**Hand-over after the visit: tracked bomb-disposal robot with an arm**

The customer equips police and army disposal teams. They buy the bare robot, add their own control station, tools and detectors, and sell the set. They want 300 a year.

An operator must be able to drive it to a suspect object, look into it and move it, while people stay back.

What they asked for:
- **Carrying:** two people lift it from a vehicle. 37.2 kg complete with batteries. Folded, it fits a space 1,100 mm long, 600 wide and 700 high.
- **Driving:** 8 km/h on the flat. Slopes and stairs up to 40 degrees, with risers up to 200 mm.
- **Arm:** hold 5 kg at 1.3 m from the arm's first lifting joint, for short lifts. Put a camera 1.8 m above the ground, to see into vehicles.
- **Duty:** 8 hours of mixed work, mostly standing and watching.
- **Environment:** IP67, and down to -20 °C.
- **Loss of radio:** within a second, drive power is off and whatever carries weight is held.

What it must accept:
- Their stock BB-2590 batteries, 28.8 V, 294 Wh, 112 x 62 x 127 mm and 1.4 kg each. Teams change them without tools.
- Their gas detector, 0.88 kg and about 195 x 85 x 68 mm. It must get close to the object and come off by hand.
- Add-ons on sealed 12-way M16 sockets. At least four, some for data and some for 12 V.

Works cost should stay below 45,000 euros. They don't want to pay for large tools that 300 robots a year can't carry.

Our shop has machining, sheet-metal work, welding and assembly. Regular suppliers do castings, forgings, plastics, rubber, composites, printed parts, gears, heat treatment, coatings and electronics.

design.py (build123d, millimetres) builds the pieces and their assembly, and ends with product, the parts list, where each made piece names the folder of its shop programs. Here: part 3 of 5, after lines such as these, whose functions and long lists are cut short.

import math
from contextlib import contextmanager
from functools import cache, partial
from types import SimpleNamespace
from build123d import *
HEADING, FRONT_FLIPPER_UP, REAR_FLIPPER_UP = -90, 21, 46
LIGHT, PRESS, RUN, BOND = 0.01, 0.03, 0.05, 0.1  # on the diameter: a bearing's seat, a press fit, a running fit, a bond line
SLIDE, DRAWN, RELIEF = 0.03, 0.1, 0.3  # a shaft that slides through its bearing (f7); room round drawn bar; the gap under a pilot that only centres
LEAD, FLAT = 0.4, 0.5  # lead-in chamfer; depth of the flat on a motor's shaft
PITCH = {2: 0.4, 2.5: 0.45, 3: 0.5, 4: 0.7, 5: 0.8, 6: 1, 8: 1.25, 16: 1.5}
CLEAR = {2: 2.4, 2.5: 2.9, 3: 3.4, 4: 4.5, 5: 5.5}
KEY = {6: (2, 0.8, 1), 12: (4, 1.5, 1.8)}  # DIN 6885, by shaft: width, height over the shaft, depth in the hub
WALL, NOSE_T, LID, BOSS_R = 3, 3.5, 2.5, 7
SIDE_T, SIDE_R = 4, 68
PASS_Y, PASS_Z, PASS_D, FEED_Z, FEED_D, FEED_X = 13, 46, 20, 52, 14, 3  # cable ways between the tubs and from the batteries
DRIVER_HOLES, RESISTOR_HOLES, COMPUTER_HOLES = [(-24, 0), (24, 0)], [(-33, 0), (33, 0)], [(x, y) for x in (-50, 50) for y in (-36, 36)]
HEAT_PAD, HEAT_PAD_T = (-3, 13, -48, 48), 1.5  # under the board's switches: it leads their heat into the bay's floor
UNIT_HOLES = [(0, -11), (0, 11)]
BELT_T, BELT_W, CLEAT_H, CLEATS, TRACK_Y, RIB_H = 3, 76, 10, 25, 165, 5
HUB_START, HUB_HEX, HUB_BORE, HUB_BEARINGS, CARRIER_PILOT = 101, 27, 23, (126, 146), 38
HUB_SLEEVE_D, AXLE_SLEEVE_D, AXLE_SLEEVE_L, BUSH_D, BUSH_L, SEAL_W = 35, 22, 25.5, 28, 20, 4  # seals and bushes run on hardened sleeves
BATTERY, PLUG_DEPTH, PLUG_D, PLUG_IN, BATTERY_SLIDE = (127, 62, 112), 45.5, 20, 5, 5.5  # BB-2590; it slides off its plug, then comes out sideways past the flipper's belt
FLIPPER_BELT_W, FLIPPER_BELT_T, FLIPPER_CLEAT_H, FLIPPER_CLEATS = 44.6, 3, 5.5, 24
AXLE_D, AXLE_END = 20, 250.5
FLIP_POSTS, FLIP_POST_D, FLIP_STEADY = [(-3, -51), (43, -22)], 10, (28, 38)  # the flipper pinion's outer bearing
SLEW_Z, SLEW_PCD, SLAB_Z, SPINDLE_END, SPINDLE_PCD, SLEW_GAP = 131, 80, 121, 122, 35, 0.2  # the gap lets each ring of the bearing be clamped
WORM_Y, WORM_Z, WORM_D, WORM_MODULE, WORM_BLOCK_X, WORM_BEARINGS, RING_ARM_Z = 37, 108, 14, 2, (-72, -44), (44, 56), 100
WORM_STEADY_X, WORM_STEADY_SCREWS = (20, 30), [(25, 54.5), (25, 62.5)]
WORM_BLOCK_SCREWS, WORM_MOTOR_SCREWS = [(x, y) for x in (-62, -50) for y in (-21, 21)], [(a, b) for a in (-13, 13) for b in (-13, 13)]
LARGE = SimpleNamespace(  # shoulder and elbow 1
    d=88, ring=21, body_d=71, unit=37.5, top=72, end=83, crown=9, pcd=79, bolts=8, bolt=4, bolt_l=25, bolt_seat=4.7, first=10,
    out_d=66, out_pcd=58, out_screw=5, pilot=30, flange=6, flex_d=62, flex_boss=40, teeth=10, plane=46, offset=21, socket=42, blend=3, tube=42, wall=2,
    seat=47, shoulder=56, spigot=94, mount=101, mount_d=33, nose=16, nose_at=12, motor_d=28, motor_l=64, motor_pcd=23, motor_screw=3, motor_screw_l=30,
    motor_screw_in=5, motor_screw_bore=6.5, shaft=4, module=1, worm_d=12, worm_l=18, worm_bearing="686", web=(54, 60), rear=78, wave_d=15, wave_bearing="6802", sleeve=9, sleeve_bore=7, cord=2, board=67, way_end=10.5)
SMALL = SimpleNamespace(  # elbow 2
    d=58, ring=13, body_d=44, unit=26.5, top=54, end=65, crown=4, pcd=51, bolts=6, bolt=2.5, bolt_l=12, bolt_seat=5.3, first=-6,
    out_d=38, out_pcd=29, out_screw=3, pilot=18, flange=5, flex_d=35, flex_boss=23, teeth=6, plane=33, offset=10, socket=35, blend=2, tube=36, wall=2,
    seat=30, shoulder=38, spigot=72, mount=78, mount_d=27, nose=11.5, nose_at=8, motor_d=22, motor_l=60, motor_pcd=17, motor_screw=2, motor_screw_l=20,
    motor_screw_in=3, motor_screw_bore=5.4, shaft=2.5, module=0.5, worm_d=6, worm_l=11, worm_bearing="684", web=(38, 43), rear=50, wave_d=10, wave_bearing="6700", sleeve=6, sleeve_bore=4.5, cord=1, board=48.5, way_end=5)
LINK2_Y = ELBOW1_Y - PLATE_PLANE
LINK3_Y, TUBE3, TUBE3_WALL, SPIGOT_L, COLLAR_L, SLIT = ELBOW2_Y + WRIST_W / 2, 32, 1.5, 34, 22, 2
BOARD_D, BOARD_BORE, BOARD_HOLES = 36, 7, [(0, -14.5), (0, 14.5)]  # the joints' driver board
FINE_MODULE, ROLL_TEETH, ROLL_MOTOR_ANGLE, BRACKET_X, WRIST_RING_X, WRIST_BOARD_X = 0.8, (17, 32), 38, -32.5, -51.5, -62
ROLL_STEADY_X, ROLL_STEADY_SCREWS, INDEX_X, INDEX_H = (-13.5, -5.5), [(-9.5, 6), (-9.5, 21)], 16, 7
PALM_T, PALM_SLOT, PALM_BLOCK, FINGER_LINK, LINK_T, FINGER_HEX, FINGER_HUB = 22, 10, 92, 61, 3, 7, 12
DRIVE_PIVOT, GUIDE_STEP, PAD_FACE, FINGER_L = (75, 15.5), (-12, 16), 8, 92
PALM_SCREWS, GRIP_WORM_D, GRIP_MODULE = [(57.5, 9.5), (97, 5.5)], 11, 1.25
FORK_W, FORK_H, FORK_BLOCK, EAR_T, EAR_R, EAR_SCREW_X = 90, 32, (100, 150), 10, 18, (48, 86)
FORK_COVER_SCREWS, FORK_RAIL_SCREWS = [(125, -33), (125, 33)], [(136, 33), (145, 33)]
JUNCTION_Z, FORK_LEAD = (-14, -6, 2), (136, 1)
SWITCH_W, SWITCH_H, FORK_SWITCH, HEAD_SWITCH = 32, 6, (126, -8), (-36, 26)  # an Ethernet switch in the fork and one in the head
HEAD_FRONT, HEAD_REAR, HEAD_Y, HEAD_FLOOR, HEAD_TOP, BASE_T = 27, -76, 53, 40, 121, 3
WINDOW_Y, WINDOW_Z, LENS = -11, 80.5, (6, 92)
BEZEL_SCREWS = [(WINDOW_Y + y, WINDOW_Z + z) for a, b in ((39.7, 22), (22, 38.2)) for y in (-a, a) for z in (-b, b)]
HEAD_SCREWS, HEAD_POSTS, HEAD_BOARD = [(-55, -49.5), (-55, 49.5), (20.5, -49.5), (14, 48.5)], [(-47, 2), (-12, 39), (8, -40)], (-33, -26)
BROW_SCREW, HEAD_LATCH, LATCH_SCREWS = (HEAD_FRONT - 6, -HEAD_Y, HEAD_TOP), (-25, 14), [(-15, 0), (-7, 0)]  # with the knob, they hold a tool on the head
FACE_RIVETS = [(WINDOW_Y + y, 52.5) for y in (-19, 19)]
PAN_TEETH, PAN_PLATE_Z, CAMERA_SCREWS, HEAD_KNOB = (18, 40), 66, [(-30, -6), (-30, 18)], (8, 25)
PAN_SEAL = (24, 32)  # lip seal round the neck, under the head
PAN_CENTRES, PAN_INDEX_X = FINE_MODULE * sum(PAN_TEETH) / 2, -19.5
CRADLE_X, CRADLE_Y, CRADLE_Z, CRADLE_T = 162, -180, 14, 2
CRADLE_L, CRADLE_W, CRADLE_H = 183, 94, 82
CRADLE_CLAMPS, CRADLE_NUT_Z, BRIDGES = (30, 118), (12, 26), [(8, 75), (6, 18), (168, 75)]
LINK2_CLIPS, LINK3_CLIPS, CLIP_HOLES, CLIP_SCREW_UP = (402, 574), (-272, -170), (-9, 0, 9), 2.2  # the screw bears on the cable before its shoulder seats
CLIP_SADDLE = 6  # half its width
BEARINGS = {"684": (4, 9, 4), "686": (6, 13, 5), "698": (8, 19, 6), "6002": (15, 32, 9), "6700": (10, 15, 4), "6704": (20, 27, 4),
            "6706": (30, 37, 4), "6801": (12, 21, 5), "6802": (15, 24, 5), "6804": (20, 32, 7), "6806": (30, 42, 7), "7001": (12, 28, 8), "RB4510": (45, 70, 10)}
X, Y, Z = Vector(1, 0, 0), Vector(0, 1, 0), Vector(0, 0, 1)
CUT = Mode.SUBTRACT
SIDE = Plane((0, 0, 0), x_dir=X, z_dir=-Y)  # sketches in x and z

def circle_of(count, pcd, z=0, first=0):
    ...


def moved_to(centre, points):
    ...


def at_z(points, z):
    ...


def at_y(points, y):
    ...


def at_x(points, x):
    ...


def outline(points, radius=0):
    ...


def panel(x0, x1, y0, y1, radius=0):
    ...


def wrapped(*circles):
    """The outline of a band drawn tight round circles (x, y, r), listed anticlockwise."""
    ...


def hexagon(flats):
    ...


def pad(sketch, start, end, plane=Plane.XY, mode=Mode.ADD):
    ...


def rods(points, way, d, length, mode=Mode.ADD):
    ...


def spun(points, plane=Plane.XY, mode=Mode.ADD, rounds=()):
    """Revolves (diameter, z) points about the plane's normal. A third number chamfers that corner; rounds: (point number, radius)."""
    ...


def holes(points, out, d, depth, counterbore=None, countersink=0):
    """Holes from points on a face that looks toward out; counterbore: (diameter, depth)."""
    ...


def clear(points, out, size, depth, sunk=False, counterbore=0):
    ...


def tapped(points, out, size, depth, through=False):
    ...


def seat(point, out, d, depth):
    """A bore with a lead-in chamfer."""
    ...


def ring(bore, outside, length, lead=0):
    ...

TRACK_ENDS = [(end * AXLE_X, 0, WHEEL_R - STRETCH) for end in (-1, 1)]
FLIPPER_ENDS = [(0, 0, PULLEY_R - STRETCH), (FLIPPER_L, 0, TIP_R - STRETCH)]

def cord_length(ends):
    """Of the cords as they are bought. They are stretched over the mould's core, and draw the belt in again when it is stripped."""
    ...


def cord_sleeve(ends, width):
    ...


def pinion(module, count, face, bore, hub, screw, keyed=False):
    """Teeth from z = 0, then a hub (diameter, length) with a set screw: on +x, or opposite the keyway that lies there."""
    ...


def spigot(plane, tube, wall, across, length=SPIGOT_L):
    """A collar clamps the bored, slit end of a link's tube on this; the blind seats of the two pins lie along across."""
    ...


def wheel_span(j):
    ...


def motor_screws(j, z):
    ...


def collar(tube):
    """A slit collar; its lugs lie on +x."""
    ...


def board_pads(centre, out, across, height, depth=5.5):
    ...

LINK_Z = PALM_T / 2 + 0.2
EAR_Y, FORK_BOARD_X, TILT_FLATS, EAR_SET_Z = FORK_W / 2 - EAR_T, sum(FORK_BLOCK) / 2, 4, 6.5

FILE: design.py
def make_fork():
    x0, x1 = FORK_BLOCK
    h = FORK_H / 2
    with BuildPart() as part:
        pad(panel(-FORK_W / 2, FORK_W / 2, -h, h, 7), x0, x1, Plane.YZ)
        pad(panel(34, x0, -EAR_Y, EAR_Y), -7, 7)
        for y in (-13, 13):
            pad(panel(38, x0 - 4, y - 11, y + 11, 5.5), -4, 7, mode=CUT)
        spigot(Plane((x1, 0, 0), z_dir=X), TUBE3, TUBE3_WALL, Y)
        pad(panel(x0 + 4, x1 - 4, -28, 28, 6.5), -h, h - 3, mode=CUT)
        for bay in ((x0 + 4, FORK_BOARD_X - 4, -36, 36), (FORK_BOARD_X + 4, x1 - 4, -36, 0)):  # beside the cover's screws
            pad(panel(*bay, 6.5), -h, h - 3, mode=CUT)
        board_pads((FORK_BOARD_X, 0, h - 3), -Z, Y, 4.5, depth=5.1)
        holes([(x1 + SPIGOT_L, 0, 0)], X, 23, SPIGOT_L + 4)
        pad(panel(x0 - 1, x0 + 8, 10, 17), -h, 5 - h, mode=CUT)  # cable way
        holes([(FORK_LEAD[0], FORK_W / 2, FORK_LEAD[1])], Y, 4.5, 18)
        for s in (1, -1):
            tapped([(x, s * EAR_Y, 0) for x in EAR_SCREW_X], Y * s, 4, 8)
        tapped(at_z(FORK_COVER_SCREWS, -h), -Z, 2.5, 6)
        tapped(at_z(FORK_RAIL_SCREWS, h), Z, 3, 6)
    return part.part


def make_fork_cover():
    with BuildPart() as part:
        pad(panel(*FORK_BLOCK, -38, 38, 3), 0, 1.5)
        clear(at_z(FORK_COVER_SCREWS, 1.5), Z, 2.5, 1.5)
    return part.part


def make_fork_ear():
    """z = 0 lies on the fork's tongue. One of the two holds the flats of the tilt motor's shaft in its blind slot."""
    with BuildPart() as part:
        pad(wrapped((0, 0, EAR_R), (FORK_BLOCK[0], -13, 0), (FORK_BLOCK[0], 13, 0)), 0, EAR_T)
        chamfer([e for e in part.edges().group_by(Axis.Z)[-1] if e.center().X < FORK_BLOCK[0] - 1], 1.5)
        seat((0, 0, 0), -Z, BEARINGS["6704"][1] - LIGHT, 4)
        holes([(0, 0, 0)], -Z, 24.5, 4.6)
        pad(wrapped(*[(0, y, (TILT_FLATS + RUN) / 2) for y in (-2.5, 2.5)]), 0, EAR_T - 1.5, mode=CUT)
        clear([(x, 0, EAR_T) for x in EAR_SCREW_X], Z, 4, EAR_T, counterbore=4.2)
        tapped([(-EAR_R, 0, EAR_SET_Z)], -X, 2.5, EAR_R, through=True)
        holes([(-EAR_R, 0, EAR_SET_Z)], -X, 2.9, 9)
    return part.part


NECK_FLAT, NECK_FLANGE, NECK_PCD, BARREL_END, BARREL_LEAD = 16.5, 3, 30, EAR_Y - 1, 23


def make_tilt_barrel():
    """Holds the tilt motor; the neck is screwed on its middle ring, toward +x."""
    with BuildPart() as part:
        spun([(7.5, -EAR_Y - 4), (20, -EAR_Y - 4, 0.3), (20, -EAR_Y), (22.2, -EAR_Y), (22.2, -BARREL_END), (34, -BARREL_END, LEAD), (34, -16), (42, -16, 1), (42, 16, 1), (34, 16),
              (34, BARREL_END, LEAD), (28, BARREL_END, 0.3), (28, 3 - BARREL_END), (7.5, 3 - BARREL_END)])
        pad(panel(NECK_FLAT, 30, -20, 20), -19, 19, mode=CUT)
        seat((NECK_FLAT, 0, 0), X, 16, 7)
        tapped([(NECK_FLAT, y, z) for y, z, _ in circle_of(4, NECK_PCD, 0, 45)], X, 3, 10, through=True)
        clear(circle_of(2, 13.5, -EAR_Y - 4), -Z, 2, 8, counterbore=3)
        holes([(0, 17, BARREL_LEAD)], Y, 5.5, 5)
    return part.part


def make_barrel_plug():
    with BuildPart() as part:
        spun([(0, BARREL_END - 5), (28 + 2 * PRESS, BARREL_END - 5, LEAD), (28 + 2 * PRESS, BARREL_END), (22.2, BARREL_END), (22.2, EAR_Y), (20, EAR_Y), (20, EAR_Y + 4, 0.3), (0, EAR_Y + 4)])
    return part.part


PAN_BEARING_Z, PAN_SEAL_Z = HEAD_FLOOR - 1, HEAD_FLOOR - BASE_T - SEAL_W


def make_neck():
    top = NECK_FLAT + NECK_FLANGE
    with BuildPart() as part:
        spun([(12.5 + BOND, 14.2), (16 - RUN, 14.2, LEAD), (16 - RUN, NECK_FLAT), (36, NECK_FLAT), (36, top, LEAD), (PAN_SEAL[0], top), (PAN_SEAL[0], PAN_BEARING_Z, LEAD), (20, PAN_BEARING_Z), (20, 65, LEAD), (12.5 + BOND, 65)])
        clear(circle_of(4, NECK_PCD, top, 45), Z, 3, NECK_FLANGE)
    return part.part


def make_pan_gear():
    with BuildPart() as part:
        add(pinion(FINE_MODULE, PAN_TEETH[1], 5, 20, (28, 6), 3))
        holes([(-14, 0, 8)], -X, 3 + BOND, 2.2)  # for the index magnet
    return part.part


def make_pan_washer():
    return ring(20.2, 23.6, 1)


def make_pan_pinion():
    return pinion(FINE_MODULE, PAN_TEETH[0], 5, 3, (9, 4.5), 2)

def head_plan():
    """The shell from above: the side that holds the range finder and microphone stands back."""
    return outline([(-60, -HEAD_Y), (HEAD_FRONT, -HEAD_Y), (HEAD_FRONT, 31), (HEAD_FRONT - 8, 31), (HEAD_FRONT - 8, HEAD_Y), (-60, HEAD_Y)], 1.6)


def make_head_base():
    low = HEAD_FLOOR - BASE_T
    with BuildPart() as part:
        pad(head_plan(), low, HEAD_FLOOR)
        rods([(0, 0, PAN_SEAL_Z)], Z, 38, HEAD_FLOOR + 13 - PAN_SEAL_Z)
        rods(at_z(HEAD_POSTS, HEAD_FLOOR), Z, 8, PAN_PLATE_Z - HEAD_FLOOR)
        board_pads((*HEAD_BOARD, HEAD_FLOOR), Z, Y, 4.5)
        seat((0, 0, PAN_BEARING_Z + 14), Z, BEARINGS["6804"][1] - LIGHT, 14)
        holes([(0, 0, low)], -Z, 28, 3)
        seat((0, 0, PAN_SEAL_Z), -Z, PAN_SEAL[1], SEAL_W)
        tapped(at_z(HEAD_POSTS, PAN_PLATE_Z), Z, 3, 7)
        clear(at_z(HEAD_SCREWS, low), -Z, 2.5, BASE_T, sunk=True)
    return part.part


def pan_motor_screws(z):
    return [(x, y - PAN_CENTRES, z) for x, y, _ in circle_of(2, 13)]


def make_pan_plate():
    a, b, c = HEAD_POSTS
    with BuildPart() as part:
        pad(wrapped((*a, 5), (-8, -30, 5), (*c, 5), (11, 0, 5), (*b, 5), (-35, 22, 5)), 0, 2)
        clear(at_z(HEAD_POSTS + CAMERA_SCREWS, 2), Z, 3, 2)
        clear(pan_motor_screws(2), Z, 2, 2)
        holes([(0, -PAN_CENTRES, 2)], Z, 7, 2)
        holes([(0, 0, 2)], Z, 8 + BOND, 2)
    return part.part


def window_panel(width, height, radius):
    return panel(WINDOW_Y - width / 2, WINDOW_Y + width / 2, WINDOW_Z - height / 2, WINDOW_Z + height / 2, radius)


HEAD_PORT, HEAD_SENSORS, HEAD_VENT = (41, 75), [(41, 62), (41, 95)], (-61, 41, 104)


def make_head_shell():
    step, back, fins = HEAD_TOP - 6, HEAD_VENT[0], -58.5
    inner = fins + 2
    with BuildPart() as part:
        with BuildSketch() as side:
            add(outline([(HEAD_FRONT, HEAD_FLOOR), (HEAD_FRONT, HEAD_TOP + 3), (HEAD_FRONT - 2, HEAD_TOP + 5), (HEAD_FRONT - 7, HEAD_TOP + 5), (HEAD_FRONT - 12, HEAD_TOP),
                         (back, HEAD_TOP), (back, 93), (HEAD_REAR, 93), (HEAD_REAR, 57), (-60, HEAD_FLOOR)]))
            fillet(side.vertices().sort_by_distance((HEAD_FRONT - 12, HEAD_TOP))[0], 10.5)
            fillet([v for v in side.vertices() if v.X < fins and v.Y in (HEAD_TOP, 57)], 4)
        pad(side.sketch, -HEAD_Y, HEAD_Y, SIDE)
        pad(panel(HEAD_FRONT - 8, 40, 31, 60), 0, HEAD_TOP + 5, mode=CUT)
        pad(panel(-80, 40, 31, 60), step, HEAD_TOP + 5, mode=CUT)
        for k in range(9):
            pad(panel(-80, fins, -48.5 + 8.5 * k, -44.2 + 8.5 * k), HEAD_FLOOR, HEAD_TOP, mode=CUT)
        pad(panel(inner, HEAD_FRONT - 7, 2.5 - HEAD_Y, 28.5, 10), HEAD_FLOOR, step - 2.5, mode=CUT)
        pad(panel(inner, HEAD_FRONT - 7, 2.5 - HEAD_Y, HEAD_KNOB[1] - 5, 10), HEAD_FLOOR, HEAD_TOP - 4, mode=CUT)  # the roof stays thick round the knob's blind hole
        pad(panel(inner, 2, 2.5 - HEAD_Y, 28.5, 10), HEAD_FLOOR, HEAD_TOP - 2.5, mode=CUT)
        pad(panel(inner, HEAD_FRONT - 13, 0, HEAD_Y - 2.5, 10), HEAD_FLOOR, step - 2.5, mode=CUT)
        for opening, depth in ((window_panel(74.2, 71.2, 3.1), 2.3), (window_panel(70.2, 67.2, 3.1), 6), (Pos(0, 3) * window_panel(64, 55, 5.5), 17)):
            pad(opening, HEAD_FRONT - depth, HEAD_FRONT, Plane.YZ, CUT)
        holes(at_x(FACE_RIVETS, HEAD_FRONT), X, 2.1, 12)
        tapped([BROW_SCREW], -Y, 3, 7)
        tapped(at_z(moved_to(HEAD_LATCH, LATCH_SCREWS), HEAD_TOP), Z, 2.5, 3, through=True)
        tapped(at_x(BEZEL_SCREWS, HEAD_FRONT), X, 2, 4)
        tapped(at_z(HEAD_SCREWS, HEAD_FLOOR), -Z, 2.5, 6)
        tapped([(*HEAD_KNOB, HEAD_TOP)], Z, 4, 5.1)
        tapped([(HEAD_REAR, *HEAD_PORT)], -X, 16, 13)
        holes([(HEAD_REAR, *HEAD_PORT)], -X, 8, 26)
        tapped([HEAD_VENT], -X, 6, 7, through=True)
        holes(at_x(HEAD_SENSORS, HEAD_FRONT - 8), X, 12 + BOND, 17)
    return part.part


def make_head_bezel():
    with BuildPart() as part:
        pad(window_panel(84, 81, 2), 0, 2)
        pad(window_panel(70, 67, 3), 0, 2, mode=CUT)
        clear(at_z(BEZEL_SCREWS, 2), Z, 2, 2)
    return part.part


def make_head_face():
    with BuildPart() as part:
        pad(window_panel(69.8, 66.8, 3.2), 0, 1.5)
        pad(panel(LENS[0] - 17, LENS[0] + 14, LENS[1] - 18, LENS[1] + 17, 4), 0, 1.5, mode=CUT)
        holes([(-30, 80, 1.5)], Z, 5, 1.5)
        holes(at_z(FACE_RIVETS, 1.5), Z, 2.1, 1.5)
    return part.part


# ---------------------------------------------------------------- payload: the gas detector's cradle and the cable clips

CRADLE_WINDOWS = [(22, 27, 32, 54), (38, 78, 16, 68), (84, 96, 14, 68), (106, 158, 16, 66), (163, 167, 28, 50)]  # x0, x1, z0, z1 in the outer wall
CRADLE_INLET, CRADLE_NOTCH = (42, 40), (20, 62, 12)  # height and diameter; the front wall's side notches
CRADLE_EYES, CRADLE_EYE_D = [(22, 12), (163, 12)], 6  # for a lanyard


def make_cradle():
    """A bent tray, open at the top and the rear; its origin is under the middle of the rear edge."""
    t, half, side_end = CRADLE_T, CRADLE_W / 2, CRADLE_L - 3 * CRADLE_T
    front = half - 3 * t
    with BuildPart() as front_wall:
        for inset, mode in ((0, Mode.ADD), (t, CUT)):
            pad(panel(side_end - 20, CRADLE_L - inset, inset, 120, 2 * t - inset), -front, front, SIDE, mode)
        split(bisect_by=Plane.YZ.offset(side_end))
    with BuildPart() as part:
        for inset, mode in ((0, Mode.ADD), (t, CUT)):
            pad(panel(inset - half, half - inset, inset, 120, 2 * t - inset), 0, side_end, Plane.YZ, mode)
        add(front_wall.part)
        split(bisect_by=Plane.XY.offset(CRADLE_H), keep=Keep.BOTTOM)
        for window in CRADLE_WINDOWS:
            pad(panel(*window, 1.5), half - t, half, SIDE, CUT)
        holes(at_y(CRADLE_EYES, -half), -Y, CRADLE_EYE_D, t)
        holes([(CRADLE_L, 0, CRADLE_INLET[0])], X, CRADLE_INLET[1], t)
        for s in (1, -1):
            low, high, depth = CRADLE_NOTCH
            pad(outline([(s * front, low), (s * (front - depth), low + 10), (s * (front - depth), high - 10), (s * front, high)]), CRADLE_L - t, CRADLE_L, Plane.YZ, CUT)
            clear(at_y(BRIDGES, s * half), Y * s, 4, t)
        holes([(x, half, z) for x in CRADLE_CLAMPS for z in CRADLE_NUT_Z], Y, 5.4, t)
    return part.part


def make_cradle_bridge():
    half = CRADLE_W / 2 - CRADLE_T
    with BuildPart() as part:
        pad(panel(-6, 6, -5, 5), -half, half, SIDE)
        for s in (1, -1):
            tapped([(0, s * half, 0)], Y * s, 4, 10)
        tapped([(0, 0, 5)], Z, 5, 10, through=True)
    return part.part


CLAMP_FACE = LINK2_Y - CRADLE_Y - CRADLE_W / 2


def clamp_screws():
    return [(-CRADLE_Z - z - SMALL.offset, CLAMP_FACE - 8, COLLAR_L / 2) for z in CRADLE_NUT_Z]


def make_cradle_clamp():
    """A slit collar on link 2, lugs down, with an upstand for the cradle's inner wall."""
    with BuildPart() as part:
        pad(panel(clamp_screws()[-1][0] - 7, -10, CLAMP_FACE - 8, CLAMP_FACE, 2), 0, COLLAR_L)
        collar(SMALL.tube)
        fillet(part.edges().filter_by(Axis.Z).sort_by_distance((-SMALL.tube / 2 - 2, CLAMP_FACE - 8, 0))[0], 2)
        clear(clamp_screws(), -Y, 4, 8)
    return part.part


def band_loop(tube, extra):
    return wrapped((0, 0, tube / 2 + extra), (0, 7, tube / 2 - 5 + extra))


def hose_clamp(tube):
    with BuildPart() as part:
        pad(band_loop(tube, 0.7), -4.5, 4.5)
        rods([(tube / 2 + 4.3, -10, 0)], Y, 8.4, 14)
        rods([(tube / 2 + 4.3, -10, 0)], Y, 7, 14, CUT)
        pad(band_loop(tube, 0), -6, 6, mode=CUT)
    return part.part


def hose_clamp_worm():
    with BuildPart() as part:
        pad(hexagon(7), 0, 5)
        rods([(0, 0, 0)], -Z, 7, 14)
    return part.part


def clip_top(tube):
    return tube / 2 + 16


def cable_clip(tube):
    """Sits on a tube along z, y up; a hose clamp's band runs through its foot, over a saddle, and a thumb screw grips the middle cable."""
    r = tube / 2
    with BuildPart() as part:
        pad(wrapped((-15, r - 5, 1), (15, r - 5, 1), (8, r + 8, 8), (-8, r + 8, 8)), -11, 11)
        holes([(0, 0, 11)], Z, tube, 22)
        with BuildSketch() as tunnel:
            add(band_loop(tube, 1.2))
            add(band_loop(tube, 0) & panel(-CLIP_SADDLE, CLIP_SADDLE, 0, tube), mode=CUT)
        pad(tunnel.sketch, -5, 5, mode=CUT)
        holes([(x, r + 8, 11) for x in CLIP_HOLES], Z, 6.2, 22)
        holes([(0, clip_top(tube), 0)], Y, CLEAR[4], 7, counterbore=(5, 4))
    return part.part


def make_link_2_clip():
    return cable_clip(SMALL.tube)


def make_link_3_clip():
    return cable_clip(TUBE3)


# ---------------------------------------------------------------- bought parts, to their outside sizes

HEADS = {"Cap screw": "ISO4762", "Button screw": "ISO7380", "Countersunk screw": "ISO10642", "Set screw": "ISO4026"}
HEAD_D = {"Cap screw": {2: 3.8, 2.5: 4.5, 3: 5.5, 4: 7, 5: 8.5}, "Button screw": {2.5: 4.7, 3: 5.7, 4: 7.6, 5: 9.5, 6: 10.5}}
KEYS = {2: 1.5, 2.5: 2, 3: 2.5, 4: 3, 5: 4, 6: 5}


def screw(kind, size, length):
    tip, key = [(size, -length, 0.12 * size), (0, -length)], KEYS[size]
    with BuildPart() as part:
        if kind == "Cap screw":
            top, d = size, HEAD_D[kind][size]
            spun([(0, top), (d, top, 0.1 * size), (d, 0), (size, 0), *tip])
        elif kind == "Button screw":
            top, d, key = 0.55 * size, HEAD_D[kind][size], 0.63 * size
            spun([(0, top), (0.41 * d, top), (0.72 * d, 0.75 * top), (0.91 * d, 0.4 * top), (d, 0.15 * top), (d, 0), (size, 0), *tip])
        elif kind == "Countersunk screw":
            top, key = 0, 0.63 * size
            spun([(0, 0), (2.24 * size, 0), (size, -0.62 * size), *tip])
        else:
            top, key = 0, size / 2
            spun([(0, 0), (size, 0), *tip])
        pad(hexagon(key), top - 0.45 * size, top, mode=CUT)
    return part.part


def bearing_ring(name, outer):
    bore, outside, width = BEARINGS[name]
    split_d = bore + 0.32 * (outside - bore)
    with BuildPart() as part:
        if outer:
            spun([(split_d + 0.1, 0.3), (outside - 0.32 * (outside - bore), 0.3), (outside - 0.32 * (outside - bore), 0), (outside, 0), (outside, width),
                  (outside - 0.32 * (outside - bore), width), (outside - 0.32 * (outside - bore), width - 0.3), (split_d + 0.1, width - 0.3)])
        else:
            add(ring(bore, split_d, width))
    return part.part


def turned(*points):
    with BuildPart() as part:
        spun(list(points))
    return part.part


def o_ring(bore, cord):
    with BuildPart() as part:
        Torus((bore + cord) / 2, cord / 2)
    return part.part


def female(size, points, depth, way=(0, 0, -1), pitch=None):
    return [{"male": False, "d": size, "pitch": pitch or PITCH[size], "from": list(p), "to": [a + depth * b for a, b in zip(p, way)]} for p in points]


def male(size, start, end, pitch=None):
    return [{"male": True, "d": size, "pitch": pitch or PITCH[size], "from": [0, 0, start], "to": [0, 0, end]}]


def motor(text, d, length, pilot, shaft, reach, spots, size, grams, gearhead=0, tail=(), key=0, flat=0, across=0, flange=0, can=0, journal=0):
    """A motor or gearmotor as it is sold: face at z = 0, shaft along +z. tail: the lengths of its brake and encoder; key, flat: their lengths; across: two flats;
    can: the motor's diameter, if it is wider than the gearhead; journal: the plain end of the shaft beyond the key."""
    depth, can = 2 * size + 1.5, can or d

    def case():
        with BuildPart() as part:
            waist = [(d, -gearhead), (d - 2, -gearhead), (d - 2, -gearhead - 2), (can, -gearhead - 2)] if gearhead else []
            spun([(shaft + RUN, 1.5), (pilot, 1.5), (pilot, 0), (d, 0, 0.4), *waist, (can, -length, 0.4), (0, -length), (0, 2 - length), (0.45 * d, 2 - length),
                  (0.45 * d, -depth - 2), (shaft + RUN, -depth - 2)])
            if flange:
                pad(panel(-flange / 2, flange / 2, -flange / 2, flange / 2, 3), -3, 0)
                holes([(0, 0, 0)], Z, shaft + RUN, 3)
                clear(spots, Z, size, 3)
            else:
                holes(spots, Z, size, depth)
        return part.part

    def rotor():
        with BuildPart() as part:
            spun([(0, reach), (shaft, reach, 0.2), (shaft, -depth - 2.1), (0.45 * d - 0.6, -depth - 2.1), (0.45 * d - 0.6, 2.1 - length), (0, 2.1 - length)])
            if key:
                width, height, _ = KEY[shaft]
                pad(panel(0, shaft / 2 + height, -width / 2, width / 2), reach - journal - key, reach - journal)
            for x in (across / 2, -across / 2) if across else (shaft / 2 - FLAT,) if flat else ():
                pad(panel(x, math.copysign(shaft, x), -shaft, shaft), reach - flat, reach, mode=CUT)
        return part.part

    share = 0.7 if tail else 0.85
    parts = {"": (case, text, round(grams * share), "dark grey paint", [] if flange else female(size, spots, depth)), " shaft": (rotor, text, round(grams * 0.15), "steel")}
    if tail:
        a, b = -length - tail[0], -length - sum(tail)
        parts[" brake"] = (partial(turned, (0, -length), (d - 1, -length), (d - 1, a, 0.5), (0, a)), text, round(grams * 0.12), "blackened steel")
        parts[" encoder"] = (partial(turned, (0, a), (0.8 * d, a), (0.8 * d, b, 1), (0, b)), text, round(grams * 0.03), "black plastic")
    return parts


def seal_z(j):
    return j.ring + 3 * j.cord


def strain_wave(j, text, grams):
    """Circular spline in the output bearing's housing; flexspline on the output flange; wave generator. The gear is a high-torque cup set at its full catalogue length
    (size 25: cup 62 x 31, 140 N m on average, 229 at peak; size 14: cup 35 x 21, 14 and 36), which its maker builds to order into this slim aluminium housing."""
    race, diaphragm, band = (2, j.flange), j.flange + 0.5, j.unit - j.teeth
    spots = circle_of(12, j.out_pcd)

    def circular():
        with BuildPart() as part:
            groove = [(j.body_d - k * 1.6 * j.cord, seal_z(j) + z * j.cord) for k, z in ((0, -0.7), (1, -0.7), (1, 0.7), (0, 0.7))]
            spun([(j.out_d + 0.1, 1), (j.d, 1, 0.5), (j.d, j.ring), (j.body_d, j.ring), *groove, (j.body_d, j.unit, LEAD), (j.flex_d + 0.2, j.unit), (j.flex_d + 0.2, band),
                  (j.flex_d + 2, band), (j.flex_d + 2, race[1] + 0.05), (j.out_d + 3.1, race[1] + 0.05), (j.out_d + 3.1, race[0] - 0.05), (j.out_d + 0.1, race[0] - 0.05)])
            clear(circle_of(j.bolts, j.pcd, 1, j.first), -Z, j.bolt, j.ring - 1, counterbore=j.bolt_seat - 1)
        return part.part

    def output():
        with BuildPart() as part:
            spun([(j.pilot, 0, 0.3), (j.out_d, 0, 0.3), (j.out_d, race[0]), (j.out_d + 3, race[0]), (j.out_d + 3, j.flange), (j.flex_boss, j.flange), (j.flex_boss, diaphragm),
                  (j.flex_d, diaphragm), (j.flex_d, j.unit), (j.flex_d - 2, j.unit), (j.flex_d - 2, diaphragm + 1), (j.flex_boss / 2, diaphragm + 1), (j.flex_boss / 2, diaphragm + 4),
                  (j.sleeve + BOND, diaphragm + 4), (j.sleeve + BOND, 2.2), (j.pilot, 2.2)])
            holes(spots, -Z, j.out_screw, j.flange)
        return part.part

    wave = partial(turned, (j.wave_d + RUN, j.unit - 8), (j.flex_d - 2.2, j.unit - 8), (j.flex_d - 2.2, j.unit - 1), (j.wave_d + RUN, j.unit - 1))
    return {" circular spline": (circular, text, round(0.6 * grams), BRONZE), " flexspline": (output, text, round(0.24 * grams), "steel", female(j.out_screw, spots, j.flange, (0, 0, 1))),
            " wave generator": (wave, text, round(0.16 * grams), "steel")}


def d_bored(shaft, start, end, *points):
    """A worm that is bonded over the flat of its motor's shaft."""
    with BuildPart() as part:
        spun(list(points))
        with BuildSketch() as bore:
            Circle((shaft + RUN) / 2)
            add(panel((shaft + RUN) / 2 - FLAT, shaft, -shaft, shaft), mode=CUT)
        pad(bore.sketch, start, end, mode=CUT)
    return part.part


# A gear maker cuts each worm set to this drawing, and runs it in as a pair. Its teeth are left out: the worm is drawn at its tip, the wheel at its root

def worm_tip(pitch_d, module):
    return pitch_d + 2 * module


def wheel_root(centres, pitch_d, module):
    return 2 * centres - pitch_d - 2.4 * module


def worm(j):
    journal, d = BEARINGS[j.worm_bearing][0], worm_tip(j.worm_d, j.module)
    return d_bored(j.shaft, j.mount - 13, j.mount - 3, (0, -j.worm_l / 2), (d, -j.worm_l / 2, 0.5), (d, j.worm_l / 2), (journal + 1.4, j.worm_l / 2), (journal + 1.4, j.nose_at),
                   (journal, j.nose_at), (journal, j.mount - 3), (0, j.mount - 3))


def worm_wheel(j):
    low, high = wheel_span(j)
    return ring(j.wave_d + RUN, wheel_root(j.offset, j.worm_d, j.module), high - low, 0.4)


WORM_NUT, WORM_END = WORM_BEARINGS[1] + 8, -WORM_BLOCK_X[0] - 2.5


def turret_worm():
    d, shoulder, tail = worm_tip(WORM_D, WORM_MODULE), WORM_BEARINGS[0], -WORM_STEADY_X[1]
    return d_bored(6, WORM_END - 12.5, WORM_END, (0, tail), (8, tail, 0.5), (8, -16), (d, -16, 2), (d, 16, 2), (13, 16), (13, shoulder - 4), (16, shoulder - 4), (16, shoulder), (12, shoulder),
                   (12, WORM_END, 0.5), (0, WORM_END))


def grip_worm():
    d, end = worm_tip(GRIP_WORM_D, GRIP_MODULE), PALM_BLOCK - 4.5
    return d_bored(4, 52, 63, (0, 52), (7, 52), (7, 63), (d, 63, 1), (d, end - 2, 1), (9, end - 2), (9, end), (6, end), (6, PALM_BLOCK - 0.5, 0.3), (0, PALM_BLOCK - 0.5))


def finger_wheel():
    hub, d, half = FINGER_HUB - RUN, wheel_root(DRIVE_PIVOT[1], GRIP_WORM_D, GRIP_MODULE), PALM_SLOT / 2 - 0.2
    with BuildPart() as part:
        spun([(0, -LINK_Z), (hub, -LINK_Z, 0.3), (hub, -half), (d, -half, LEAD), (d, half, LEAD), (hub, half), (hub, LINK_Z, 0.3), (0, LINK_Z)])
        pad(hexagon(FINGER_HEX + DRAWN), -LINK_Z, LINK_Z, mode=CUT)
    return part.part


def turret_wheel():
    """Twelve screws draw its hub against the slewing bearing's inner ring."""
    d, web, low = wheel_root(WORM_Y, WORM_D, WORM_MODULE), SPINDLE_END - 8, WORM_Z - 5.5
    with BuildPart() as part:
        spun([(42, low), (d, low, 0.5), (d, web, 0.5), (51, web), (51, SLEW_Z), (45, SLEW_Z), (45, SPINDLE_END), (25, SPINDLE_END), (25, web), (42, web)])
        clear(circle_of(12, SPINDLE_PCD, web), -Z, 3, 8)
    return part.part


def flanged_box(size, spots, height, fins=0):
    """A sealed module with a mounting flange 3 thick."""
    reach = [max(abs(p[k]) for p in spots) + 4 for k in (0, 1)]
    with BuildPart() as part:
        pad(panel(-reach[0], reach[0], -max(reach[1], size[1] / 2), max(reach[1], size[1] / 2), 2), 0, 3)
        pad(panel(-size[0] / 2, size[0] / 2, -size[1] / 2, size[1] / 2, 2), 0, height)
        for k in range(fins):
            x = (k - (fins - 1) / 2) * 8
            pad(panel(x - 2, x + 2, -size[1], size[1]), height - 4, height, mode=CUT)
        clear(at_z(spots, 3), Z, 3, 3)
    return part.part


def standing_box(size, knobs=(), handle=False):
    with BuildPart() as part:
        pad(panel(-size[0] / 2, size[0] / 2, -size[1] / 2, size[1] / 2, 4), 0, size[2])
        fillet(part.edges().group_by(Axis.Z)[-1], 2)
        for x, y, d, h in knobs:
            rods([(x, y, size[2])], Z, d, h)
        if handle:
            add(Plane((size[0] / 2 + 2, -size[1] / 2 + 10, size[2] - 40), z_dir=Y) * Solid.make_torus(14, 2.5))
        holes(at_z(UNIT_HOLES, 0), -Z, 4, 10)
        holes([(0, 0, 0)], -Z, 9, 6)
    return part.part


def battery():
    with BuildPart() as part:
        pad(panel(-BATTERY[0] / 2, BATTERY[0] / 2, -BATTERY[2] / 2, BATTERY[2] / 2, 3), 0, BATTERY[1])
        holes([(-BATTERY[0] / 2, 0, BATTERY[1] / 2)], -X, PLUG_D, PLUG_IN)
    return part.part


def feed_seal():
    """It lines the hole through tub and side plate, and grips both battery cables."""
    with BuildPart() as part:
        spun([(0, -WALL - SIDE_T), (FEED_D + 0.6, -WALL - SIDE_T, 0.5), (FEED_D + 0.6, 0), (FEED_D + 4, 0), (FEED_D + 4, 1.5), (0, 1.5)])
        holes([(s * FEED_X, 0, 1.5) for s in (1, -1)], Z, 5, 10)
    return part.part


def slab(x0, x1, y0, y1, height):
    with BuildPart() as part:
        pad(panel(x0, x1, y0, y1, 1), 0, height)
    return part.part


def standoff():
    with BuildPart() as part:
        pad(hexagon(4.5), 0, 10)
        rods([(0, 0, 0)], -Z, 2.5, 6)
        holes([(0, 0, 10)], Z, 2.5, 6)
    return part.part


def port():
    return turned((0, -11), (16, -11, 0.5), (16, 0), (23, 0), (23, 3, 0.5), (19, 3), (19, 12, 0.8), (14, 12), (14, 7), (0, 7))


def nut(bore, flats, height):
    with BuildPart() as part:
        pad(hexagon(flats), 0, height)
        holes([(0, 0, 0)], -Z, bore, height)
    return part.part


def antenna_base():
    with BuildPart() as part:
        spun([(0, -8), (8, -8, 0.5), (8, 0), (17, 0), (17, 3), (12, 3), (12, 10), (0, 10)])
        with Locations((0, 0, 10)):
            Sphere(8)
    return part.part


def whip():
    with BuildPart() as part:
        spun([(0, 4), (13, 4), (17, 12), (17, 205, 1), (13.5, 205), (13, 362, 2), (0, 362)])
        Sphere(8, mode=CUT)
    return part.part


def tee_knob(size, shank, stem):
    with BuildPart() as part:
        spun([(0, -shank), (size, -shank, 0.5), (size, 0), (9, 0), (9, stem), (0, stem)])
        pad(panel(-13, 13, -5, 5, 4), stem, stem + 11)
    return part.part


def thumb_screw(length):
    return turned((0, -length), (4, -length, 0.4), (4, 0), (7, 0), (7, 4), (12, 4, 0.5), (12, 8, 0.8), (0, 8))


def plunger():
    with BuildPart() as part:
        spun([(0, -12), (4, -12), (4, -5), (6, -5), (6, 0), (9, 0), (9, 6), (0, 6)])
        add(Plane((0, 0, 14), z_dir=Y) * Solid.make_torus(10.5, 1.2))
    return part.part


def toggle_latch():
    with BuildPart() as part:
        pad(panel(-20, 12, -6, 6, 2), 0, 1)
        pad(wrapped((3, 3.5, 3), (19, 7.5, 1)), -4, 4, SIDE)
        pad(panel(-22, 6, -6, 6, 2.5) - panel(-20.5, 4.5, -4.5, 4.5, 1), 3.5, 5)
        clear(at_z(LATCH_SCREWS, 1), Z, 2.5, 1)
    return part.part


def lamp_dots(points, z):
    rods(at_z(points, z), Z, 3, 0.8)


def turret_camera():
    with BuildPart() as part:
        pad(panel(-26, 26, -14, 14, 8), 0, 46)
        spun([(0, 46), (22, 46), (22, 49.5), (16, 49.5), (14, 47), (0, 47)], Plane((-12, 0, 0)))
        lamp_dots([(x, y) for x in (5, 10, 15, 20) for y in (-7.5, -2.5, 2.5, 7.5)], 46)
    return part.part


def gripper_camera():
    with BuildPart() as part:
        pad(panel(-16.8, 16.8, -12.8, 12.8, 5.5), -36, 0)
        spun([(0, -64), (8, -64), (14, -52), (14, 6), (9, 6), (8, 4.5), (0, 4.5)])
    return part.part


def zoom_camera():
    top = PAN_PLATE_Z + 2
    with BuildPart() as part:
        pad(panel(LENS[0] - 20, LENS[0] + 20, LENS[1] - 20, LENS[1] + 20, 3), -40, 10, Plane.YZ)
        spun([(0, 10), (34, 10), (34, 18.4), (28, 18.4), (22, 14), (0, 14)], Plane((0, *LENS), z_dir=X))
        rods(at_z(CAMERA_SCREWS, top), Z, 8, 5)
        holes(at_z(CAMERA_SCREWS, top), -Z, 3, 6)
    return part.part


def head_window():
    with BuildPart() as part:
        pad(window_panel(73.8, 70.8, 3.2), 0, 2)
    return part.part


def led_array():
    with BuildPart() as part:
        pad(panel(-43, -19, 58, 111), 0, 1)
        lamp_dots([(-39.5 + 5 * i + 2.5 * (k % 2), 61.5 + 5.1 * k) for i in range(4) for k in range(10)], 1)
    return part.part


def detector():
    half, front = CRADLE_W / 2 - 5.5, CRADLE_L - CRADLE_T - 2
    with BuildPart() as part:
        pad(panel(-half, half, CRADLE_T, 70, 10), 12, front, Plane.YZ)
        pad(panel(109, 155, 19, 63, 2), half - 1, half, SIDE, CUT)
        for x in (48, 60, 71):
            pad(panel(x - 4, x + 4, 26, 58, 3.5), half - 1, half + 1.5, SIDE)
        spun([(0, 0), (37, 0), (37, 12, 2), (14, 12), (14, 18), (31, 18, 2), (31, 26, 3), (0, 26)], Plane((front, 0, CRADLE_INLET[0]), z_dir=X))
    return part.part


BRONZE, BLACK, SILVER = "#857b71 anodised aluminium", "#1c1d20 anodised aluminium", "#8b8a86 anodised aluminium"
TRACK_PCD, FLIP_PCD = circle_of(4, 39, 0, 45), circle_of(4, 32, 0, 45)
TURRET_SET = "worm reducer set, module 2, 30:1, hardened worm, aluminium bronze wheel"
GRIP_SET = "worm reducer set, module 1.25, 16:1, hardened stainless worm, two aluminium bronze wheels"
UNITS = {  # sold as units; each has its pieces: (shape, what it is, grams, finish, threads)
    "Track gearmotor": motor("brushless geared motor 28.8 V 500 W, outer rotor 0.56 Nm at 19 A, 9100 rpm, planetary 26:1, with power-off brake and encoder", 50, 68, 30 - RUN, 12, 27, TRACK_PCD, 4, 930, 28, (14, 6), key=16, can=58),
    "Flipper gearmotor": motor("brushless geared motor 28.8 V 120 W, planetary 196:1, with power-off brake and encoder", 40, 116, 24 - RUN, 12, FLIP_STEADY[1], FLIP_PCD, 4, 850, 62, (18, 8), key=18, journal=11),
    "Turret gearmotor": motor("brushless geared motor 28.8 V 60 W, planetary 66:1, with power-off brake and encoder", 30, 80, 28 - RUN, 6, 14, at_z(WORM_MOTOR_SCREWS, 0), 3, 350, 36, (14, 6), flat=12, flange=35),
    "Large arm motor": motor("brushless motor 28.8 V 130 W 0.16 Nm with power-off brake and encoder", LARGE.motor_d, LARGE.motor_l, 11.4, LARGE.shaft, 12, motor_screws(LARGE, 0), 3, 290, tail=(18, 8), flat=10),
    "Small arm motor": motor("brushless motor 28.8 V 40 W 0.035 Nm with power-off brake and encoder", SMALL.motor_d, SMALL.motor_l, 7.4, SMALL.shaft, 12, motor_screws(SMALL, 0), 2, 150, tail=(15, 7), flat=10),
    "Roll gearmotor": motor("brushless geared motor 28.8 V 20 W, planetary 326:1, with power-off brake and encoder", 22, 49, 12 - RUN, 6, 27, circle_of(2, 17), 2, 145, 28, (15, 7), key=11, journal=8.5),
    "Grip gearmotor": motor("brushless geared motor 28.8 V 20 W, planetary 111:1, with shaft seal and encoder", 22, 54, 7.4, 4, 13, circle_of(2, 17), 2, 115, 24, flat=11),
    "Tilt gearmotor": motor("brushless geared motor 28.8 V 5 W, planetary 546:1, with shaft seal, friction clutch, power-off brake, encoder and absolute output encoder", 19, 38, 7.4, 6, 12, circle_of(2, 13.5), 2, 80, 22, (12, 6), flat=8, across=TILT_FLATS),
    "Pan gearmotor": motor("brushless geared motor 28.8 V 5 W, planetary 157:1, with friction clutch and encoder", 16, 44, 6.9, 3, 14, circle_of(2, 13), 2, 45, 20, flat=10),
    "Large": strain_wave(LARGE, "strain wave reducer size 25, 160:1, full-length high-torque cup, hollow, with crossed-roller bearing and lip seal", 900),
    "Small": strain_wave(SMALL, "strain wave reducer size 14, 100:1, full-length high-torque cup, hollow, with crossed-roller bearing and lip seal", 300),
    "Large worm": {"": (partial(worm, LARGE), "worm reducer set, module 1, 30:3", 26, "steel"), " wheel": (partial(worm_wheel, LARGE), "worm reducer set, module 1, 30:3", 36, "brass")},
    "Small worm": {"": (partial(worm, SMALL), "worm reducer set, module 0.5, 28:2", 7, "steel"), " wheel": (partial(worm_wheel, SMALL), "worm reducer set, module 0.5, 28:2", 2, "brass")},
    "Turret worm": {"": (turret_worm, TURRET_SET, 100, "steel", male(12, WORM_END, WORM_NUT, 1)), " wheel": (turret_wheel, TURRET_SET, 205, "bronze")},
    "Grip worm": {"": (grip_worm, GRIP_SET, 21, "steel"), " wheel": (finger_wheel, GRIP_SET, 26, "bronze")},
    "Thrust bearing": {"": (partial(ring, 6.2, 12, 3), "thrust ball bearing F6-12M, 6 x 12 x 4.5", 1.5, "steel"), " washer": (partial(ring, 6 + RUN, 11.8, 1.45), "thrust ball bearing F6-12M, 6 x 12 x 4.5", 1, "steel")},
    "Axle encoder": {"": (partial(ring, 30.4, 40, 6), "absolute ring encoder 5 V, bore 20", 12, "black plastic"), " magnet": (partial(ring, AXLE_D + RUN, 30, 5), "absolute ring encoder 5 V, bore 20", 12, "steel")},
    "Large encoder": {"": (partial(ring, 16.4, 23, 4.5), "absolute ring encoder 5 V, bore 9", 3, "black plastic"), " magnet": (partial(ring, LARGE.sleeve + BOND, 16, 3), "absolute ring encoder 5 V, bore 9", 3, "steel")},
    "Small encoder": {"": (partial(ring, 12.4, 20, 4.5), "absolute ring encoder 5 V, bore 6", 3, "black plastic"), " magnet": (partial(ring, SMALL.sleeve + BOND, 12, 3), "absolute ring encoder 5 V, bore 6", 2, "steel")},
    "Turret slip ring": {"": (partial(ring, 8, 22, 36), "slip ring capsule 12 ways 15 A, two Ethernet channels, with absolute encoder", 35, "black plastic"),
                         " rotor": (partial(turned, (5, 2), (7.9, 2), (7.9, 36.1), (14 - BOND, 36.1), (14 - BOND, 50, 0.4), (5, 50)), "slip ring capsule 12 ways 15 A, two Ethernet channels, with absolute encoder", 12, "brass")},
    "Slip ring": {"": (partial(ring, 6, 12.5, 20), "slip ring capsule 8 ways 2 A, Ethernet", 6, "black plastic"),
                  " rotor": (partial(turned, (3.5, 2), (5.9, 2), (5.9, 20.1), (8, 20.1), (8, 24), (3.5, 24)), "slip ring capsule 8 ways 2 A, Ethernet", 2, "brass")},
    "Antenna": {" base": (antenna_base, "whip antenna 2.2 GHz, 50 ohm, with swivel base", 25, "steel", male(8, 0, -8)), " whip": (whip, "whip antenna 2.2 GHz, 50 ohm, with swivel base", 70, "black plastic")},
}
UNIT_THREADS = female(4, at_z(UNIT_HOLES, 0), 10, (0, 0, 1))
BOUGHT = {unit + end: entry for unit, pieces in UNITS.items() for end, entry in pieces.items()} | {
    "Battery": (battery, "BB-2590 lithium-ion battery 28.8 V 294 Wh with protection and thermistor", 1400, "#8a7a5c plastic"),
    "Battery plug": (partial(turned, (0, -PLUG_IN - 0.5), (PLUG_D - 0.3, -PLUG_IN - 0.5, 1.2), (PLUG_D - 0.3, 0), (16, 0), (16, 11, 0.5), (12, 11), (12, 14), (0, 14)),
                     "BB-2590 six-contact floating blind-mate panel plug M16, 15 A, with face seal", 14, "black plastic", male(16, 0, 11)),
    "Cover screw": (partial(turned, (0, -7), (3, -7, 0.3), (3, 0), (11, 0), (11, 4, 0.8), (0, 4)), "captive knurled thumb screw M3x7", 3, "blackened steel", male(3, 0, -7)),
    "Track cord": (partial(cord_sleeve, TRACK_ENDS, BELT_W), f"endless elastic nylon cord sleeve 72 x 0.7, {cord_length(TRACK_ENDS)} long, 240 N for 1% of stretch, breaks at 4 kN", 75, "white plastic"),
    "Flipper cord": (partial(cord_sleeve, FLIPPER_ENDS, FLIPPER_BELT_W), f"endless elastic nylon cord sleeve 40.6 x 0.7, {cord_length(FLIPPER_ENDS)} long, 135 N for 1% of stretch, breaks at 2.3 kN", 24, "white plastic"),
    "Flipper needle bearing": (partial(ring, 12 + RUN, 16, 10, 0.3), "drawn-cup needle bearing HK1210, 12 x 16 x 10", 4.6, "steel"),
    "Worm needle bearing": (partial(ring, 8 + RUN, 12, 10, 0.3), "drawn-cup needle bearing HK0810, 8 x 12 x 10", 3, "steel"),
    "Roll bush": (partial(ring, 6 + RUN, 8, 8, 0.3), "PTFE-lined steel bush 6 x 8 x 8", 1.2, "steel"),
    "Index switch": (partial(slab, -2.5, 2.5, -4, 4, INDEX_H), "Hall index switch 5 V, potted", 1, "black plastic"),
    "Index magnet": (partial(turned, (0, 0), (3, 0, 0.15), (3, 2, 0.15), (0, 2)), "MAGNET 3x2"),
    "Heat pad": (partial(slab, *HEAT_PAD, HEAT_PAD_T), "self-adhesive silicone thermal pad 96 x 16 x 1.5, 3 W/mK", 7, "grey rubber"),
    "Ethernet switch": (partial(slab, -SWITCH_W / 2, SWITCH_W / 2, -SWITCH_W / 2, SWITCH_W / 2, SWITCH_H), "five-port Ethernet switch 12 V 1 W, with a fused 12 V feed on each port", 9, "black plastic"),
    "Braking resistor": (partial(flanged_box, (56, 30), RESISTOR_HOLES, 20, 6), "aluminium-clad braking resistor 1.5 ohm 100 W, 1000 W for 1 s", 75, BRONZE),
    "Main switch": (partial(turned, (0, -11), (16, -11, 0.5), (16, 0), (19, 0), (19, 2.5, 0.8), (0, 2.5)), "latching piezo switch M16, 36 V 0.2 A, IP68", 12, "steel", male(16, 0, -11)),
    "Servo controller": (partial(flanged_box, (40, 36), DRIVER_HOLES, 16), "servo controller 50 V 20 A, 40 A peak, CAN, with brake output and enable input", 45, BLACK),
    "Computer": (partial(flanged_box, (92, 80), COMPUTER_HOLES, 22, 9), "embedded computer 12 V 15 W with Ethernet switch, CAN and inertial sensor", 210, BLACK),

    "Radio": (partial(standing_box, (32, 56, 128), [(0, -12, 12, 6), (0, 14, 9, 5)], True), "mesh radio 12 V 6 W with Ethernet port, IP67", 390, "black plastic", UNIT_THREADS),
    "GPS receiver": (partial(standing_box, (36, 38, 110), [(0, 0, 14, 3)]), "GPS receiver and compass 5 V 1 W, IP67", 150, BRONZE, UNIT_THREADS),
    "Firing circuit": (partial(standing_box, (76, 58, 44), [(x, y, 8, 5) for x in (-18, 18) for y in (-14, 14)]), "two-channel firing circuit 28.8 V, IP67", 230, "black plastic", UNIT_THREADS),
    "Payload port": (port, "sealed round socket M16, 12 ways", 16, "blackened steel", male(16, 0, -11)),
    "Junction block": (partial(slab, -15, 15, -6.9, 6.9, 26), "potted three-way cable connector", 14, "black plastic"),
    "Standoff": (standoff, "hex standoff M2.5x10, male and female", 1, "brass", male(2.5, 0, -6) + female(2.5, [(0, 0, 10)], 6)),
    "Port nut": (partial(nut, 16, 19, 3), "jam nut M16x1.5", 3, "steel", female(16, [(0, 0, 3)], 3)),
    "Stub antenna": (partial(turned, (0, -8), (8, -8, 0.5), (8, 0), (15, 0), (15, 14), (11, 14), (11, 50, 2), (0, 50)), "stub antenna 2.4 GHz, 50 ohm", 15, "black plastic", male(8, 0, -8)),
    "Grommet": (partial(turned, (14, -6), (PASS_D + 0.8, -6, 0.5), (PASS_D + 0.8, 0), (25, 0), (25, 1.5), (14, 1.5)), "rubber grommet 20 x 14", 2, "black rubber"),
    "Feed seal": (feed_seal, "rubber grommet 14, sealing two cables of 5", 2, "black rubber"),
    "Barrel seal": (partial(ring, 3, 5.9, 3, 0.4), "rubber grommet 5.5, sealing a cable of 3", 0.2, "black rubber"),
    "Board grommet": (partial(turned, (4.2, -2.2), (BOARD_BORE + 0.4, -2.2, 0.3), (BOARD_BORE + 0.4, 0), (9, 0), (9, 1), (4.2, 1)), "rubber grommet 7, gripping a cable of 4", 0.2, "black rubber"),
    "Coax seal": (partial(ring, 2, 4.9, 8, 0.4), "rubber grommet 4.5, sealing a cable of 2", 0.2, "black rubber"),
    "Roller screw": (partial(turned, (0, -9.5), (5, -9.5, 0.5), (5, 0), (6, 0), (6, 8.2), (10, 8.2), (10, 12.7, 0.5), (3, 12.7), (3, 10.2), (0, 10.2)), "shoulder screw 6 x 8, M5", 5, "steel", male(5, 0, -9.5)),
    "Hub seal": (partial(ring, HUB_SLEEVE_D, 42, SEAL_W), "rubber NBR lip seal 35 x 42 x 4", 3, "black rubber"),
    "Axle seal": (partial(ring, AXLE_SLEEVE_D, BUSH_D, SEAL_W), "rubber NBR lip seal 22 x 28 x 4", 2, "black rubber"),
    "Pan seal": (partial(ring, *PAN_SEAL, SEAL_W), "rubber NBR lip seal 24 x 32 x 4", 2, "black rubber"),
    "Turret seal": (partial(ring, 50, 58, 4), "rubber NBR lip seal 50 x 58 x 4", 5, "black rubber"),
    "Roll seal": (partial(ring, 30, 37, 4), "rubber NBR lip seal 30 x 37 x 4", 2, "black rubber"),
    "Axle bush": (partial(ring, AXLE_SLEEVE_D + RUN, BUSH_D, BUSH_L, 0.4), "sintered bronze bush 22 x 28 x 20", 32, "bronze"),
    "Disc spring": (partial(turned, (30.5, 0.5), (56, 0), (60, 0), (60, 2.5), (35, 3), (30.5, 3)), "disc spring 60 x 30.5 x 2.5, free height 4.3, 8 kN at 3", 41, "blackened steel"),
    "Clutch nut": (partial(nut, 30, 39, 7), "lock nut M30x1.5", 35, "steel", female(30, [(0, 0, 7)], 7, pitch=1.5)),
    "Worm nut": (partial(nut, 12, 19, 4), "lock nut M12x1", 6, "steel", female(12, [(0, 0, 4)], 4, pitch=1)),
    "Turret camera": (turret_camera, "HD Ethernet camera with LED lamp 12 V 4 W", 60, "black plastic"),
    "Gripper camera": (gripper_camera, "HD Ethernet camera 12 V 2 W, sealed, with plug", 45, "black plastic"),
    "Chin camera": (partial(turned, (0, -22), (17, -22), (17, 0), (12, 0), (9, -2), (0, -2)), "Ethernet bullet camera 12 V 1 W, sealed", 14, "black plastic"),
    "Zoom camera": (zoom_camera, "HD Ethernet zoom camera block 12 V 4 W, with lamp output, audio port and 5 V serial port", 150, "black plastic", female(3, at_z(CAMERA_SCREWS, PAN_PLATE_Z + 2), 6, (0, 0, 1))),
    "Head window": (head_window, "toughened glass pane 74 x 71 x 2", 26, "clear"),
    "LED array": (led_array, "white and infrared LED array 12 V 4 W", 6, "white plastic"),
    "Range finder": (partial(turned, (0, -20), (12, -20), (12, 0), (9, 0), (8, -1), (0, -1)), "laser range finder 5 V, sealed", 8, BRONZE),
    "Audio capsule": (partial(turned, (0, -14), (12, -14), (12, 0), (0, 0)), "speaker and microphone capsule 5 V, sealed", 5, BRONZE),
    "Gas detector": (detector, "hand-held multi-gas detector with inlet filter", 880, "#3a4048 plastic"),
    "Head vent": (partial(turned, (0, -6), (6, -6, 0.5), (6, 0), (14, 0), (14, 3, 0.8), (9, 3), (9, 2), (6, 2), (6, 3), (0, 3)), "membrane breather M6, IP68", 1, BRONZE, male(6, 0, -6)),
    "Head knob": (partial(tee_knob, 4, 4, 15), "T-knob M4x4", 8, "black plastic", male(4, 0, -4)),
    "Head latch": (toggle_latch, "stainless toggle latch 40 x 12 with a wire loop", 6, "steel"),
    "Cradle knob": (partial(tee_knob, 5, 16, 14), "T-knob M5x16", 9, "black plastic", male(5, 0, -16)),
    "Cradle thumb screw": (partial(thumb_screw, 10), "knurled thumb screw M4x10", 5, "steel", male(4, 0, -10)),
    "Clip thumb screw": (partial(thumb_screw, 8), "knurled thumb screw M4x8 with a nylon tip", 4, "steel", male(4, 0, -8)),
    "Ring plunger": (plunger, "index plunger M6 with pull ring", 8, "steel", male(6, 0, -5)),
    "Link 2 hose clamp": (partial(hose_clamp, SMALL.tube), "stainless worm-drive hose clamp 25 to 40, a clip", 8, "steel"),
    "Link 3 hose clamp": (partial(hose_clamp, TUBE3), "stainless worm-drive hose clamp 23 to 35, a clip", 7, "steel"),
    "Hose clamp worm": (hose_clamp_worm, "stainless worm of a hose clamp", 4, "steel"),
    "Large O-ring": (partial(o_ring, 74, 2), "ORING 74x2"),
    "Carrier O-ring": (partial(o_ring, CARRIER_PILOT, 1.5), "ORING 38x1.5"),
    "Turret O-ring": (partial(o_ring, 17, 1.5), "ORING 17x1.5"),
    "Reducer O-ring": (partial(o_ring, 67, 2), "ORING 67x2"),
    "Small O-ring": (partial(o_ring, 48, 1), "ORING 48x1"),
    "Small reducer O-ring": (partial(o_ring, 42, 1), "ORING 42x1"),
    "Drive pin": (partial(turned, (0, 0), (3, 0, 0.3), (3, 10, 0.3), (0, 10)), "ISO2338 3x10"),
    "Dowel": (partial(turned, (0, 0), (3, 0, 0.3), (3, 8, 0.3), (0, 8)), "ISO2338 3x8"),
    "Clutch pin": (partial(turned, (0, 0), (5, 0, 0.3), (5, 26, 0.3), (0, 26)), "hardened dowel pin ISO 8734, 5 x 26", 4, "steel"),
    "Washer": (partial(ring, 5.3, 10, 1), "ISO7089 M5"),
    "Rail washer": (partial(ring, 4.3, 9, 0.8), "ISO7089 M4"),
    "Link washer": (partial(ring, 4.3, 12, 1), "large stainless washer ISO 7093, 4.3 x 12 x 1", 0.8, "steel"),
    "Guide rivet": (partial(turned, (0, 1.6), (5, 1.6, 0.8), (5, 0), (3, 0), (3, -8.6), (5, -8.6), (5, -10.2, 0.8), (0, -10.2)), "RIVET 3x8.6"),
    "Face rivet": (partial(turned, (0, 1), (3.5, 1, 0.6), (3.5, 0), (2, 0), (2, -2.5), (3.2, -2.5), (3.2, -3.4, 0.4), (0, -3.4)), "RIVET 2x2.5"),
    "Insert": (partial(turned, (4, -4), (5, -4), (5, 0), (4, 0)), "INSERT M4x4"),
    "Clinch nut": (partial(turned, (4, -0.9), (5.4, -0.9), (5.4, 0), (7.9, 0), (7.9, 2), (4, 2)), "CLINCH M4"),
}
for name, (bore, outside, width) in BEARINGS.items():
    kind = {"RB4510": "crossed-roller bearing", "7001": "angular contact ball bearing"}.get(name, "ball bearing")
    text = f"BEARING {name}" if name in ("684", "686", "698", "6002", "6801", "6802", "6804") else f"{kind} {name}, sealed, {bore} x {outside} x {width}"
    for side, share in (("inner", 0.28), ("outer", 0.72)):
        grams = (round(share * (outside ** 2 - bore ** 2) * width * 0.0044, 1), "steel") if not text.startswith("BEARING") else ()
        BOUGHT[f"Bearing {name} {side} ring"] = (partial(bearing_ring, name, side == "outer"), text, *grams)

# ---------------------------------------------------------------- made pieces: material and finish

AL, AL7, SHEET, STEEL, GEAR_STEEL = "aluminium 6061-T6", "aluminium 7075-T6", "aluminium 5052-H32", "alloy steel 42CrMo4", "stainless steel 303"
MADE = {name: (material, finish) for material, finish, names in [
    (AL, BLACK, ["Front tub", "Link 1 collar", "Link 2 collar", "Link 3 collar", "Cradle clamp", "Bearing carrier", "Chin eye"]),
    (AL, BRONZE, ["Rear tub", "Bay tub", "Rear lid", "Deck", "Antenna block", "Turret eye", "Large drum", "Small drum", "Large drum cap", "Small drum cap", "Elbow plate",
                  "Link 1 tube", "Link 2 tube", "Link 3 tube", "Wrist housing", "Wrist nose", "Gripper eye", "Long tool rail", "Short tool rail", "Fork", "Fork ear",
                  "Tilt barrel", "Barrel plug", "Neck", "Head base", "Head shell", "Cradle bridge"]),
    (AL, "aluminium", ["Cover post", "Bearing spacer", "Hub spacer", "Hub collar", "Axle spacer", "Motor plate", "Bulkhead", "Slew clamp", "Worm block", "Large motor mount",
                       "Small motor mount", "Large cable sleeve", "Small cable sleeve", "Roll collar", "Roll bracket", "Pan washer", "Tip sleeve", "Flipper steady", "Worm steady", "Roll steady"]),
    (AL7, BRONZE, ["Right side plate", "Left side plate", "Turret post"]),
    (AL7, BLACK, ["Wheel hub", "Flipper axle", "Flipper plate", "Axle cap", "Roll spindle", "Palm half", "Drive link", "Guide link", "Finger"]),
    (SHEET, BRONZE, ["Bay lid", "Wrist cover", "Fork cover", "Head face", "Cradle"]),
    (SHEET, BLACK, ["Nose plate", "Port plate", "Block face", "Head bezel", "Turret bezel"]),
    (SHEET, SILVER, ["Battery cover"]),
    (SHEET, "aluminium", ["Slip ring arm", "Pan plate"]),
    (STEEL, "blackened steel", ["Track gear", "Track pinion", "Flipper gear", "Flipper pinion", "Clutch hub", "Pressure plate", "Large wave shaft", "Small wave shaft"]),
    ("case-hardening steel 16MnCr5", "blackened steel", ["Roll gear", "Roll pinion"]),
    (GEAR_STEEL, "steel", ["Pan pinion", "Finger pin", "Finger shaft", "Roller pin", "Tube pin"]),
    ("stainless steel 420", "steel", ["Hub sleeve", "Axle sleeve"]),
    ("brass C360", "brass", ["Pan gear"]),
    ("phenolic laminate", "#5a4030 plastic", ["Friction ring"]),
    ("acetal (POM)", "#202124 plastic", ["Skid rail", "Road roller", "Battery block", "Tip roller", "Thrust ring", "Battery stop"]),
    ("PA6", "#232428 plastic", ["Wheel half", "Flipper wheel"]),
    ("PA6", "#3a3b3e plastic", ["Belt guide"]),
    ("PA12", "#8896a3 plastic", ["Link 2 clip", "Link 3 clip"]),
    ("rubber NR", "#33373d rubber", ["Track belt", "Flipper belt"]),
    ("rubber EPDM", "black rubber", ["Drum bumper", "Finger pad", "Battery shim", "Battery buffer"]),
    ("foam", "black rubber", ["Battery pad", "Deck gasket", "Bay gasket", "Rear gasket", "Wrist gasket", "Block gasket"]),
    ("acrylic", "clear", ["Turret window"]),
    ("FR4", "green plastic", ["Driver board", "Power board"]),
    (AL, "aluminium", ["Inner spacer"]),
] for name in names}


def folder(name):
    return name.lower().replace(" ", "_")


# ---------------------------------------------------------------- putting it together

PLACES, BODIES, STEPS = {}, {"hull": []}, [[]]
JOINS, JOINTS, LOOPS, COUPLES, DRIVES, CABLES = [], [], [], [], [], []
FLIP, HERE, STANDING = Rot(180, 0, 0), Location(), Rot(0, 0, HEADING)


def frame(origin, z, x=None):
    return Plane(origin, x_dir=x, z_dir=z).location


def point(place, spot=(0, 0, 0)):
    return [round(v, 3) for v in (STANDING * place * Pos(*spot)).position]


def heading(place, way):
    return [round(v, 5) for v in (STANDING * Location((0, 0, 0), place.orientation) * Pos(*way)).position]


def seen_from(place, way):
    """A direction on the robot, in the frame of place."""
    return (Location((0, 0, 0), place.orientation).inverse() * Pos(*way)).position


def step(names, place, way, travel, more):
    """way: where the pieces come from, in the frame of place, or a list of moves outward."""
    if isinstance(way, list):
        more["path"] = [heading(place, move) for move in way]
    elif way is not None:
        more |= {"from": heading(place, way), "travel": travel}
    STEPS[-1].append({"put": names} | more)


def put(*entries, way=Z, travel=80, join=None, **more):
    """One step of the order. Each entry is (piece, body, place); join is (copy, kind) for the first of them."""
    names = []
    for piece, body, place in entries:
        PLACES.setdefault(piece, []).append(STANDING * place)
        names.append(f"{piece}-{len(PLACES[piece])}")
        BODIES.setdefault(body, []).append(names[-1])
    step(names, entries[0][2], way if STEPS[-1] and "in_place" not in more else None, travel, more)
    if join:
        JOINS.append([names[0], *join])
    return names[0] if len(names) == 1 else names


@contextmanager
def group(name, place=HERE, way=Z, travel=150):
    STEPS.append([])
    yield
    steps = STEPS.pop()
    STEPS[-1].append({"group": name, "steps": steps})
    step(["@" + name], place, way if len(STEPS[-1]) > 1 else None, travel, {})


def screws(kind, size, length, body, place, points, out):
    piece = f"{kind} screw M{size}x{length}"
    BOUGHT[piece] = (partial(screw, kind + " screw", size, length), f"{HEADS[kind + ' screw']} M{size}x{length}")
    return put(*[(piece, body, place * frame(p, out)) for p in points], travel=length + 6)
